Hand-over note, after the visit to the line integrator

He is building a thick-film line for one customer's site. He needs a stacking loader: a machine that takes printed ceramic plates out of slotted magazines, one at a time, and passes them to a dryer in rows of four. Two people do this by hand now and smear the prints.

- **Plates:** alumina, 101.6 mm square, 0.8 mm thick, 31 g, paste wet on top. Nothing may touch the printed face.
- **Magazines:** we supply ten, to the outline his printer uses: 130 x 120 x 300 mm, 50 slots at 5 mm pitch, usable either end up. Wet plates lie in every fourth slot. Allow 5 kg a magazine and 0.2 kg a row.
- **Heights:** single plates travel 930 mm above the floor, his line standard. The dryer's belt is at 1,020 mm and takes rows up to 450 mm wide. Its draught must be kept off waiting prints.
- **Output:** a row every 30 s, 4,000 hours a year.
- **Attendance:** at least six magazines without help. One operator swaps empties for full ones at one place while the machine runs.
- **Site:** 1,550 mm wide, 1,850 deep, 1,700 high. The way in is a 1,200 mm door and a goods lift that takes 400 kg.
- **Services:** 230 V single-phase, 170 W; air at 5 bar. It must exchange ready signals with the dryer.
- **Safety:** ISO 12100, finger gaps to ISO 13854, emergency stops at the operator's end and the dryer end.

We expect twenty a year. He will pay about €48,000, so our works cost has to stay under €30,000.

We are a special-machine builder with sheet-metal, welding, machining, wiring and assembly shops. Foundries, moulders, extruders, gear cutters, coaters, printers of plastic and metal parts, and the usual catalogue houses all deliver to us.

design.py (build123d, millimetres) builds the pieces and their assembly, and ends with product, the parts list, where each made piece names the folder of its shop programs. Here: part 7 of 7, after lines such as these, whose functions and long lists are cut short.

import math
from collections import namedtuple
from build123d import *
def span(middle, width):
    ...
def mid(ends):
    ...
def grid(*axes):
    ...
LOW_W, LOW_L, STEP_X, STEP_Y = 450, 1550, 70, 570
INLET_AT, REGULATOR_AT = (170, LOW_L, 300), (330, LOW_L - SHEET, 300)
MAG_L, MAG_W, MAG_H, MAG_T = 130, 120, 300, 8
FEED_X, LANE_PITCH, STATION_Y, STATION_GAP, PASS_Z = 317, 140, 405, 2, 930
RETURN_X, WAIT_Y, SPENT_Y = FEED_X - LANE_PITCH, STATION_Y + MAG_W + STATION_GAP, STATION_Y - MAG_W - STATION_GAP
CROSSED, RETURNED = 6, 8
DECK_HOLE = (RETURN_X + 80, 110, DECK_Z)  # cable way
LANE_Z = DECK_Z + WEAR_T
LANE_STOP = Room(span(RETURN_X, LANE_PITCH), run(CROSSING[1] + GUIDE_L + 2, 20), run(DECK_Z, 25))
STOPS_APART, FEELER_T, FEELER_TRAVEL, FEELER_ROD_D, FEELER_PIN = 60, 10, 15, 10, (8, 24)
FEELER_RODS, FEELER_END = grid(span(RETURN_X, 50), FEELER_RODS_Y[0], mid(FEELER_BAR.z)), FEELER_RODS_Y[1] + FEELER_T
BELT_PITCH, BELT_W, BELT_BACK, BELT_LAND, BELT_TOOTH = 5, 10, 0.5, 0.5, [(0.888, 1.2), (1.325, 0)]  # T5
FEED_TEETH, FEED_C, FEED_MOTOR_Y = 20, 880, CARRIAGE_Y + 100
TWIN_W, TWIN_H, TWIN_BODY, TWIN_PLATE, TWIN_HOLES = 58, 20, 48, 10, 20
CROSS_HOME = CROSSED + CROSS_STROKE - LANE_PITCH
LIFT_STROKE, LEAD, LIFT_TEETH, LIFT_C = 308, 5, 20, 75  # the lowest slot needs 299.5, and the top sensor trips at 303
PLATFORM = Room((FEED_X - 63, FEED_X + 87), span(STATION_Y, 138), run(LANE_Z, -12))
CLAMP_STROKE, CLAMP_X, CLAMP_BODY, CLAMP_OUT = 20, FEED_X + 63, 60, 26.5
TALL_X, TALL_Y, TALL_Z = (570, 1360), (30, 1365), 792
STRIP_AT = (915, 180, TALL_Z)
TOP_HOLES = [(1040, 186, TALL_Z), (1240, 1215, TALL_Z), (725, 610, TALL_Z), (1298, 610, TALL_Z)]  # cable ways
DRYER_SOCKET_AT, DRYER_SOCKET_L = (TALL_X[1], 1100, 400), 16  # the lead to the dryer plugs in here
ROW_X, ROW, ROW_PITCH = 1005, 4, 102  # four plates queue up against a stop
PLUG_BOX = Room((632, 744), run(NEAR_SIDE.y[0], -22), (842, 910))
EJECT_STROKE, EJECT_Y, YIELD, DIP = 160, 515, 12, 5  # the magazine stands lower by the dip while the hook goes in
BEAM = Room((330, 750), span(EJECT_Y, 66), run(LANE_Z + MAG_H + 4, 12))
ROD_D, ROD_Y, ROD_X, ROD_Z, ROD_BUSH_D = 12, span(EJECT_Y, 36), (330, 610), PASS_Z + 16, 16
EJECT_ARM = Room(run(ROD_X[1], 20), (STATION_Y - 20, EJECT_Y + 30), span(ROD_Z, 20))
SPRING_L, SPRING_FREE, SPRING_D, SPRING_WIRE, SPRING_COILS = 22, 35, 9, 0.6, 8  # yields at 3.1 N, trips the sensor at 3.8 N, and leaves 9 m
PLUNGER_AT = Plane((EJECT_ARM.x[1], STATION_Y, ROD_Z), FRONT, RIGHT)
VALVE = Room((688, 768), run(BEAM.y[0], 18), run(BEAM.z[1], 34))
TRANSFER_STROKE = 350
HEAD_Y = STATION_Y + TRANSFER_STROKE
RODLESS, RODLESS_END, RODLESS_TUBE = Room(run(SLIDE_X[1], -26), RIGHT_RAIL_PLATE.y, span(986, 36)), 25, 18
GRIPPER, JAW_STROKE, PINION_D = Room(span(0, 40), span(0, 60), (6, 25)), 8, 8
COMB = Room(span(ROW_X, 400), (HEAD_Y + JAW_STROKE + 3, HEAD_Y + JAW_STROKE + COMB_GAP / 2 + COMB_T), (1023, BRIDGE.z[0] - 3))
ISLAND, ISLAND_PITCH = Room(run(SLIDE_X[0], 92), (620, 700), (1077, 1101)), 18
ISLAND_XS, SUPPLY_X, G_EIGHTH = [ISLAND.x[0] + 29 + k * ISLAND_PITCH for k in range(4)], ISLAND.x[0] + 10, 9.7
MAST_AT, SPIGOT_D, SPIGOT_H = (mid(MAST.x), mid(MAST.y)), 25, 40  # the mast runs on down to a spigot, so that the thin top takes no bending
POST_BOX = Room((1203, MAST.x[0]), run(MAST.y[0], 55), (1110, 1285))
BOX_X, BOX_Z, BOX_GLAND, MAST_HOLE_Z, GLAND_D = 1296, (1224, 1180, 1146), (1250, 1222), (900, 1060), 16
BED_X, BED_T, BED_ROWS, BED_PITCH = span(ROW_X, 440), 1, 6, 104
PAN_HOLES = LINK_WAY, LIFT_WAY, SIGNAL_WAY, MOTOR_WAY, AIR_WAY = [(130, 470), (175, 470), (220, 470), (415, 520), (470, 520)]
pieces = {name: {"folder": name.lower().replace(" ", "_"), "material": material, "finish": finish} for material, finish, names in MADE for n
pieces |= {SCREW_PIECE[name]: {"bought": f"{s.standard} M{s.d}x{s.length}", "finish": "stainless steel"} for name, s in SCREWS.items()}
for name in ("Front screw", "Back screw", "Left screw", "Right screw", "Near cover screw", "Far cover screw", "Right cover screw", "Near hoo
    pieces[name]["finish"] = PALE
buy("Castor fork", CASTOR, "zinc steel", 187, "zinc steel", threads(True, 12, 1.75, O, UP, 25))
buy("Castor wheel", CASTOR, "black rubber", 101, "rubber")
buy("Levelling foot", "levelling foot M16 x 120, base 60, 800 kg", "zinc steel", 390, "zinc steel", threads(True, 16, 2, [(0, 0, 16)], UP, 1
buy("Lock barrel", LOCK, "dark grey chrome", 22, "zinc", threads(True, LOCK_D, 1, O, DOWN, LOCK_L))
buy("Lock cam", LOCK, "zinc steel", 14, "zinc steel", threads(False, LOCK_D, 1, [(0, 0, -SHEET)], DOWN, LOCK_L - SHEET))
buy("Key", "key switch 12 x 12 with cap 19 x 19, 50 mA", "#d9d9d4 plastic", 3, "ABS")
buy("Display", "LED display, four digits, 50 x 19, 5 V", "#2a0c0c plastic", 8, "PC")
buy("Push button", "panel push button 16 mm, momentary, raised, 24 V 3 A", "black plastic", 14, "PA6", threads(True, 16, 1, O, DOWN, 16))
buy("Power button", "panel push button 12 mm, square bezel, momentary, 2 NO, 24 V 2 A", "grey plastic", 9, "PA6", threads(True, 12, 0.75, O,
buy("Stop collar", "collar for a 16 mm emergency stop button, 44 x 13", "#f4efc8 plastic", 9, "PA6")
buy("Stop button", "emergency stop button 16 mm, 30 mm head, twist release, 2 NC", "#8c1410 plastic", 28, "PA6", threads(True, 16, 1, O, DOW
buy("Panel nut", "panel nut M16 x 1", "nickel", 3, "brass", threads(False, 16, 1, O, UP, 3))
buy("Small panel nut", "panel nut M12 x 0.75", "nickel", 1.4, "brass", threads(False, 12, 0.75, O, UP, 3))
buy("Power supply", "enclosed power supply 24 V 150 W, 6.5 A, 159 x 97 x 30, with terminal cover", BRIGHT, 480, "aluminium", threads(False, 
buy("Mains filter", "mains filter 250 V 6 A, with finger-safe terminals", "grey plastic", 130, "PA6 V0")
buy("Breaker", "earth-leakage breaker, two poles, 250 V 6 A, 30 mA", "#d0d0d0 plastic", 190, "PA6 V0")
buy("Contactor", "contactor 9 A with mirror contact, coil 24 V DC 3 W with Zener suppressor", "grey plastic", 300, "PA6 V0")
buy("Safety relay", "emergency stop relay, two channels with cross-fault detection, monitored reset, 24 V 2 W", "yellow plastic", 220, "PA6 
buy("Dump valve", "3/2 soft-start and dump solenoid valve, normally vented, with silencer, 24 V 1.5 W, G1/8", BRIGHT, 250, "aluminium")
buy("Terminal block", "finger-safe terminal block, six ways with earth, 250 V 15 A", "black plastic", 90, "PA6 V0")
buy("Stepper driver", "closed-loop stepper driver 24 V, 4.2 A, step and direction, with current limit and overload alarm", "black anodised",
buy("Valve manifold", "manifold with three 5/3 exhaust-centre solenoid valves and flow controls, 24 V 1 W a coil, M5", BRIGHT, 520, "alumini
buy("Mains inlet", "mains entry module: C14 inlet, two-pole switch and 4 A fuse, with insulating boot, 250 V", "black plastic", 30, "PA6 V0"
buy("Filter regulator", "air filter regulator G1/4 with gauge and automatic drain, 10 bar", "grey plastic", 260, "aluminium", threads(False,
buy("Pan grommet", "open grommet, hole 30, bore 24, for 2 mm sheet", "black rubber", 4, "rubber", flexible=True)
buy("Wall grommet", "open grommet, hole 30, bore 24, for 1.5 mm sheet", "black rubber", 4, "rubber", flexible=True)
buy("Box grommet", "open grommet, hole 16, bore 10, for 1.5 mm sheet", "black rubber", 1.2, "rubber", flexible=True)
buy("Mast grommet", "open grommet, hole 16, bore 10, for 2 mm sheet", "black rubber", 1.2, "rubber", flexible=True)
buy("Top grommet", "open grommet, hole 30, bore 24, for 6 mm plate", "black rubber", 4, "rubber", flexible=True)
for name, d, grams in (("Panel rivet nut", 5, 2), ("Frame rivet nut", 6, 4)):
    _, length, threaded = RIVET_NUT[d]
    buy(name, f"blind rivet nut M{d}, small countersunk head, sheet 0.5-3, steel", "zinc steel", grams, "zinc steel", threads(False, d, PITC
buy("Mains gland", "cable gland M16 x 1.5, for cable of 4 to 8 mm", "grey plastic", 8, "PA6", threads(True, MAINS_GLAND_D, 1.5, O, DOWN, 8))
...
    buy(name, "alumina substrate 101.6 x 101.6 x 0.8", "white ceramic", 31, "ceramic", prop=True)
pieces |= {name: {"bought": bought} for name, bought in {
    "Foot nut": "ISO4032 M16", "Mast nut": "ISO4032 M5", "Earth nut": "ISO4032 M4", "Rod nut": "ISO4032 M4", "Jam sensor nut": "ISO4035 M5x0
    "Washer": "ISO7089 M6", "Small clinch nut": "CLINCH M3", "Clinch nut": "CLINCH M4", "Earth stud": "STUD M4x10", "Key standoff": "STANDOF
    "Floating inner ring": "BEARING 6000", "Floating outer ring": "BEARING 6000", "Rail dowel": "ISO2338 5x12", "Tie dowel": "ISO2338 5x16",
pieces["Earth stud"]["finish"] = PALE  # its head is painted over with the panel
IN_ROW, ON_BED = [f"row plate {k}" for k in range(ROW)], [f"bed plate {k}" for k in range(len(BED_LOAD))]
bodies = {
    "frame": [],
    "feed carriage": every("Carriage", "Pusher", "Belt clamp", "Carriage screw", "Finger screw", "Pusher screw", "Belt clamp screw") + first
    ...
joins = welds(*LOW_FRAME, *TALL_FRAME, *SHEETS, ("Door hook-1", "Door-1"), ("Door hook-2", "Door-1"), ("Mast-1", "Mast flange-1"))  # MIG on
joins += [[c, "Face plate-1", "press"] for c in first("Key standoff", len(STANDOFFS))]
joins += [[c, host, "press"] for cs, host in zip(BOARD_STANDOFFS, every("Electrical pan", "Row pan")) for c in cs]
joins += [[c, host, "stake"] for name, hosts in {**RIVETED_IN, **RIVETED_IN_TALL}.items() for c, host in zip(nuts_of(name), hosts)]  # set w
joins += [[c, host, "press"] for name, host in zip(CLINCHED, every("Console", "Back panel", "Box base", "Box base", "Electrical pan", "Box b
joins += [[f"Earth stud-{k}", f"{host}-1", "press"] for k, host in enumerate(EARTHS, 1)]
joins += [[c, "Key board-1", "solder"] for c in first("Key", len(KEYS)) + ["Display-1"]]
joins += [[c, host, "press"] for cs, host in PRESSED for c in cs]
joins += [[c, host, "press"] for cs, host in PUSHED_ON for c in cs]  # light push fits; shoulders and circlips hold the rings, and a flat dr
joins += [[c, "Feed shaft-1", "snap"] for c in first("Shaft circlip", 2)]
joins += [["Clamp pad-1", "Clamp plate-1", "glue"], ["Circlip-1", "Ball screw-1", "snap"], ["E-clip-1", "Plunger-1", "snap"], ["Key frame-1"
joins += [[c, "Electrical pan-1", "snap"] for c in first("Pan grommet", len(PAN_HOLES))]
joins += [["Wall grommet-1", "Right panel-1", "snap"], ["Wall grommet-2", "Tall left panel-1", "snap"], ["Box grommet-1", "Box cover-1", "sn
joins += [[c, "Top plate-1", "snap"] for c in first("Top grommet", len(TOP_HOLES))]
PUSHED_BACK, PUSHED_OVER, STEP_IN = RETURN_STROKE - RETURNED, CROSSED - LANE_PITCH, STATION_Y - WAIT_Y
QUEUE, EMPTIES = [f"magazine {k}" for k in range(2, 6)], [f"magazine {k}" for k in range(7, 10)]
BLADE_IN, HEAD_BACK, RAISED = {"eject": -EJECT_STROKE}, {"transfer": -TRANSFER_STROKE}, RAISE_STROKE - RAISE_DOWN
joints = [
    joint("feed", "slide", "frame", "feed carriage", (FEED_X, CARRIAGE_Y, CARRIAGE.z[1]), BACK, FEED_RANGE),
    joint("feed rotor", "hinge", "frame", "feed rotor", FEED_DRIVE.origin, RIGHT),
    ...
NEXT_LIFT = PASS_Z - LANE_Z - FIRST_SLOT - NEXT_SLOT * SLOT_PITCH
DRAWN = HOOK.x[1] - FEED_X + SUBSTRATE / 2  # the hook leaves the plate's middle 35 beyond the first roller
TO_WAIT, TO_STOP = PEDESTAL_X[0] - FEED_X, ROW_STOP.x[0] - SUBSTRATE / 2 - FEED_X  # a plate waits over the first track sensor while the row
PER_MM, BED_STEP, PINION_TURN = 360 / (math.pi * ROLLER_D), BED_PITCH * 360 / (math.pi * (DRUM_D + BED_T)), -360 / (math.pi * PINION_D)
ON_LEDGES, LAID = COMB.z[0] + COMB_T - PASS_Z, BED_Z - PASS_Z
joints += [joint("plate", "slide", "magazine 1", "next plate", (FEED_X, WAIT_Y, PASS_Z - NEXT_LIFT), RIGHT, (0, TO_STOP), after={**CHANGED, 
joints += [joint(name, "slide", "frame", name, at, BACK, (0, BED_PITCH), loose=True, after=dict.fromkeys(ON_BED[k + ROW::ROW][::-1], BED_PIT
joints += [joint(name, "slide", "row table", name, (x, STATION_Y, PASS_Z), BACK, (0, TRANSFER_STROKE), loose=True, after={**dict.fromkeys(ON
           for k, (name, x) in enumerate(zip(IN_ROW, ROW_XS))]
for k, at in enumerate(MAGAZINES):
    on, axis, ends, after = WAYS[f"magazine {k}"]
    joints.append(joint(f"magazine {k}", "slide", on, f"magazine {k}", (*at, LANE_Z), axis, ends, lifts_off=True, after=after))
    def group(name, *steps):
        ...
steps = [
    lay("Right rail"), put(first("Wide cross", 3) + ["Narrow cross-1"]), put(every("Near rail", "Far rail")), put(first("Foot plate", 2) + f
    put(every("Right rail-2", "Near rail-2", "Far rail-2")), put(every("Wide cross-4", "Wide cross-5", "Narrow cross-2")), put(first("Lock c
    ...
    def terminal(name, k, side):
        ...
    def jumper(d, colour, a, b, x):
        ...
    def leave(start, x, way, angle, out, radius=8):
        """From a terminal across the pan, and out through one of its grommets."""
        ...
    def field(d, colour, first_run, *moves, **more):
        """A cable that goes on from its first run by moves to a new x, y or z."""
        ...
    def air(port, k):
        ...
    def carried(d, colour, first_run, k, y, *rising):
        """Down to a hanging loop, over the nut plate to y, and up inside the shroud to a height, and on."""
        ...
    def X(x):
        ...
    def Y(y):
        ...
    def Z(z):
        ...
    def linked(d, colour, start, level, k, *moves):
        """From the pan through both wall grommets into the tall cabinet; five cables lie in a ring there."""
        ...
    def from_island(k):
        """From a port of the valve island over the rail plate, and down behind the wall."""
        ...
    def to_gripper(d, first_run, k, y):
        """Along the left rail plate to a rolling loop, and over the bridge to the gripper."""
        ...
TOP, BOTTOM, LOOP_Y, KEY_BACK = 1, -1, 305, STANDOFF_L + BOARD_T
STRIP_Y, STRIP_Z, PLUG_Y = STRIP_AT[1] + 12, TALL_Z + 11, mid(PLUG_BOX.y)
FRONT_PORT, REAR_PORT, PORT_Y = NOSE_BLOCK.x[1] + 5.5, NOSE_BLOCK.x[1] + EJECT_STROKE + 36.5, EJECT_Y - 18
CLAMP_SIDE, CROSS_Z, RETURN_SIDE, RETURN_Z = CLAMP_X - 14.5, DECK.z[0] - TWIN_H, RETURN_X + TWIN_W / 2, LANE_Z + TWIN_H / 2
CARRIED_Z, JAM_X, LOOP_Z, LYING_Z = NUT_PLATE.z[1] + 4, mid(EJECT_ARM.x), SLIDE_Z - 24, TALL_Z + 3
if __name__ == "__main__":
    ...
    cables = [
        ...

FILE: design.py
        field(3, "white", [(660, PLUG_Y, PLUG_BOX.z[0])], Z(816), Y(BEAM.y[1] + 3), Z(mid(BEAM.z)), X(JAM_X - EJECT_STROKE / 2), Z(860), on="ejector slide",  # a loop hangs behind the beam
              then=[(JAM_X, BEAM.y[1] + 12, 860), *grid(JAM_X, (BEAM.y[1] + 12, STATION_Y), EJECT_ARM.z[1] + 1.6), *grid(JAM_X, (STATION_Y - 25, STATION_Y - 45), ROD_Z + 24), *grid(JAM_X, (STATION_Y - 45, STATION_Y - 32.5), ROD_Z)]),
        field(4, "white", [(STRIP_AT[0] + 10, STRIP_AT[1], TALL_Z + 20)], Z(835), {"x": TOP_HOLES[0][0] + 4, "y": TOP_HOLES[0][1] + 7}, Z(660), {"x": TOP_HOLES[1][0], "y": TOP_HOLES[1][1] + 2.2}, Z(MAST_HOLE_Z[0]),
              X(MAST_AT[0] + 3), Z(MAST_HOLE_Z[1]), X(1290), {"x": BOX_GLAND[0], "y": BOX_GLAND[1] + 2.2, "z": MAST_HOLE_Z[1] + 20}, Z(BOX_Z[2]), X(BOX_X - 7)),
        field(2, "grey", [(BOX_X, POST_BOX.y[0] + 28, BOX_Z[1])], Y(POST_BOX.y[0] + 45), Z(BOX_Z[2]), Y(POST_BOX.y[0] + 28)),
        field(4, "grey", [(STRIP_AT[0] + 48, STRIP_AT[1] - 8, STRIP_Z)], X(STRIP_AT[0] + 70), {"x": TOP_HOLES[0][0] - 9, "y": TOP_HOLES[0][1], "z": 820}, Z(DRYER_SOCKET_AT[2]),
              {"x": 1290, "y": DRYER_SOCKET_AT[1]}, X(DRYER_SOCKET_AT[0] - DRYER_SOCKET_L)),  # ready signals to the dryer's socket
        # Air at 5 bar: regulator to the dump valve, from there to the manifold and the valve island, on to the ejector valve, and two tubes to each cylinder
        field(6, "blue", leave(terminal("Dump valve", 0, TOP), 30, AIR_WAY, 0, 140), Y(700), Z(REGULATOR_AT[2] + 30), Y(1420), X(REGULATOR_AT[0]), Y(LOW_L - 41.5)),
        jumper(6, "blue", terminal("Dump valve", 0, BOTTOM), terminal("Valve manifold", 4, BOTTOM), 44),
        linked(8, "white", terminal("Dump valve", 2, TOP), 24, 1, X(TOP_HOLES[2][0] + 4), Y(ISLAND.y[0] - 14), Z(900), {"x": 739, "z": mid(ISLAND.z)}, X(SUPPLY_X - 20)),
        *[to_gripper(4, from_island(k), k, y) for k, y in enumerate(span(HEAD_Y, 20))],
        *[field(4, "white", from_island(2 + k), Z(LYING_Z + 4 * k), X(1150), {"x": mid(RODLESS.x), "y": y}, Z(RODLESS.z[0])) for k, y in enumerate(span(RODLESS.y[1] - RODLESS_END / 2, 12))],

        *[field(4, "white", from_island(4 + k), Z(LYING_Z + 4 * k), X(1060), {"y": 490, "z": z}, Y(STATION_Y), X(ROW_X + TWIN_W / 2)) for k, z in enumerate((840, 860))],
        field(4, "white", from_island(6), Z(965), {"x": 742, "z": 930}, Y(VALVE.y[1])),
        field(4, "white", [(FRONT_PORT + 34, VALVE.y[0], ROD_Z)], Y(464), X(FRONT_PORT), Y(PORT_Y)),
        field(4, "white", [(VALVE.x[1], mid(VALVE.y), ROD_Z)], X(795), {"x": 820, "y": 476}, X(REAR_PORT), Y(PORT_Y)),
        field(4, "blue", [terminal("Valve manifold", 7, TOP)], X(56), Z(548), {"x": 62, "y": SPENT_Y + 19}, Z(CROSS_Z)),
        field(4, "blue", air(6, 1), Y(SPENT_Y + 19), X(212), Z(CROSS_Z)),
        *[field(4, "blue", air(4 + k, 2 + k), Y(DECK_HOLE[1] + dy), X(DECK_HOLE[0] + 2), Z(RETURN_Z + 32), Y(y), Z(RETURN_Z - 2), X(RETURN_SIDE)) for k, dy, y in ((0, -5, 45), (1, 5, 170))],
        *[carried(4, "blue", air(2 + k, 4 + k), 4 + k, y, z, (CLAMP_SIDE, y, z)) for k, y, z in ((0, STATION_Y - 2, PLATFORM.z[0] - 12), (1, STATION_Y - 8, PLATFORM.z[0] - 50))],
    ]

    product = {
        "name": "Magazine loader for thick-film substrates",
        "yearly": 20,
        "pieces": pieces,
        "bodies": bodies,
        "joins": joins,
        "joints": joints,
        "stops": [{"joint": "lift", "at": LIFT_STROKE, "between": ["Ball bush-1", "Bumper-1"]}, {"joint": "yield", "at": 0, "between": ["E-clip-1", "Ejector arm-1"]}, {"joint": "yield", "at": -YIELD, "between": ["Plunger-1", "Ejector arm-1"]},
                  {"joint": "feeler", "at": 0, "between": ["Feeler bar-2", "Lane stop-2"]}, {"joint": "feeler", "at": FEELER_TRAVEL, "between": ["Feeler bar-2", "Feeler pin-1"]}],
        "springs": [{"copy": "Blade spring-1", "from": ["ejector slide", list(PLUNGER_AT.origin)], "to": ["blade", list(PLUNGER_AT.offset(SPRING_L).origin)]},
                    *[{"copy": f"Feeler spring-{k}", "from": ["frame", [x, LANE_STOP.y[0], z]], "to": ["feeler", [x, y, z]]} for k, (x, y, z) in enumerate(FEELER_RODS, 1)]],
        "couples": [
            {"follows": "feed rotor", "drive": "feed", "ratio": -360 / (FEED_TEETH * BELT_PITCH), "between": ["Motor pulley-1", "Belt clamp-1"], "belt": "Feed belt-1"},
            {"follows": "feed idler", "drive": "feed rotor", "between": ["Feed idler-1", "Motor pulley-1"], "belt": "Feed belt-1"},
            {"follows": "lift spindle", "drive": "lift", "ratio": -360 / LEAD, "between": ["Ball screw-1", "Ball nut-1"], "unit": True},
            {"follows": "lift rotor", "drive": "lift spindle", "between": ["Motor pulley-2", "Screw pulley-1"], "belt": "Lift belt-1"},
            {"follows": "track rotor", "drive": "belts", "between": ["Track pulley-1", "Track pulley-2"], "belt": "Track belt-1"},
            {"follows": "idler roller", "drive": "belts", "between": ["Idler roller-1", "Drive roller-1"], "belt": "Round belt-1"},
            {"follows": "gripper pinion", "drive": "combs", "ratio": PINION_TURN, "between": ["Gripper pinion-1", "Gripper jaw-1"], "unit": True},
            {"follows": "near comb", "drive": "gripper pinion", "ratio": 1 / PINION_TURN, "between": ["Gripper jaw-2", "Gripper pinion-1"], "unit": True},
            {"follows": "bed rotor", "drive": "bed", "between": ["Bed pulley-1", "Drum pulley-1"], "belt": "Drum belt-1"},
            {"follows": "tail roller", "drive": "bed", "between": ["Tail roller-1", "Drum-1"], "belt": "Bed belt-1"},
        ],
        # The lanes stand open; shroud and apron leave the lift no gap wider than 2
        "drives": [  # cylinders at 5 bar: rated at 70 per cent of their force
            {"joint": "feed", "by": ["Feed motor-1", "Feed motor shaft-1"], "rated": 120, "peak": 188, "speed": 50},
            {"joint": "lift", "by": ["Stepper-1", "Stepper shaft-1"], "rated": 450, "peak": 680, "speed": 50, "brake": True},
            {"joint": "clamp", "by": ["Clamp cylinder-1", "Clamp piston-1"], "rated": 70, "peak": 100, "speed": 50},
            {"joint": "eject", "by": ["Ejector cylinder-1", "Ejector piston-1"], "rated": 23, "peak": 33, "speed": 150},
            {"joint": "belts", "by": ["Track motor-1", "Track motor shaft-1"], "rated": 0.9, "peak": 0.9, "speed": 860},
            {"joint": "cross shift", "by": ["Cross cylinder-1", "Cross rods-1"], "rated": 105, "peak": 150, "speed": 100},
            {"joint": "return", "by": ["Return cylinder-1", "Return rods-1"], "rated": 140, "peak": 200, "speed": 100},
            {"joint": "row lift", "by": ["Row cylinder-1", "Row rods-1"], "rated": 140, "peak": 200, "speed": 60},
            {"joint": "transfer", "by": ["Transfer cylinder-1", "Transfer slider-1"], "rated": 70, "peak": 100, "speed": 200},
            {"joint": "combs", "by": ["Gripper-1", "Gripper jaw-1"], "rated": 33, "peak": 48, "speed": 30},
            {"joint": "bed", "by": ["Bed motor-1", "Bed motor shaft-1"], "rated": 3, "peak": 3, "speed": 180},
        ],
        "tools": [{"on": "Platform-1", "at": [FEED_X, STATION_Y, LANE_Z], "payload_kg": 5}, {"on": "Gripper-1", "at": [ROW_X, HEAD_Y, COMB.z[0]], "payload_kg": 0.2}],
        "cables": cables,
        "order": group("all", *steps)["steps"],
        "show": [
            {"move": {"return": PUSHED_BACK, **dict.fromkeys(EMPTIES, PUSHED_BACK), **dict.fromkeys(["feed", *QUEUE], -MAG_W / 2), **HEAD_BACK}, "seconds": 1},
            {"move": {"return": -RETURNED, "clamp": CLAMP_STROKE, **dict.fromkeys(["feed", *QUEUE], -MAG_W), "row lift": RAISED}, "seconds": 0.8},
            {"move": {**dict.fromkeys(("cross shift", "magazine 6"), PUSHED_OVER), "combs": JAW_STROKE, "bed": BED_STEP, **dict.fromkeys(ON_BED, BED_PITCH)}, "seconds": 0.8},
            {"move": {"cross shift": CROSS_HOME, "row lift": ON_LEDGES}, "seconds": 0.6},
            {"move": {**dict.fromkeys(["feed", *QUEUE], -2 * MAG_W), "magazine 1": -MAG_W, "magazine 0": STATION_GAP - MAG_W, "transfer": 0, **dict.fromkeys(IN_ROW, TRANSFER_STROKE)}, "seconds": 1.2},
            {"move": {"clamp": 3, "magazine 1": STEP_IN, "magazine 0": -MAG_W, "combs": 0}, "seconds": 0.3},
            {"move": {"clamp": 0, "row lift": LAID}, "seconds": 0.1},
            {"move": {"lift": NEXT_LIFT - DIP}, "seconds": 1.5},
            {"move": BLADE_IN, "seconds": 0.6},
            {"move": {"lift": NEXT_LIFT}, "seconds": 0.2},
            {"move": {"eject": -DRAWN}, "seconds": 0.1},
            {"move": {"eject": 0, "plate": DRAWN, "belts": DRAWN * PER_MM}, "seconds": 0.6, "steady": True},
            {"move": {"plate": TO_WAIT, "belts": TO_WAIT * PER_MM}, "seconds": 0.8, "steady": True},
        ],
        "spec": {"grams": 332000, "volts": 230, "watts": 170},
    }
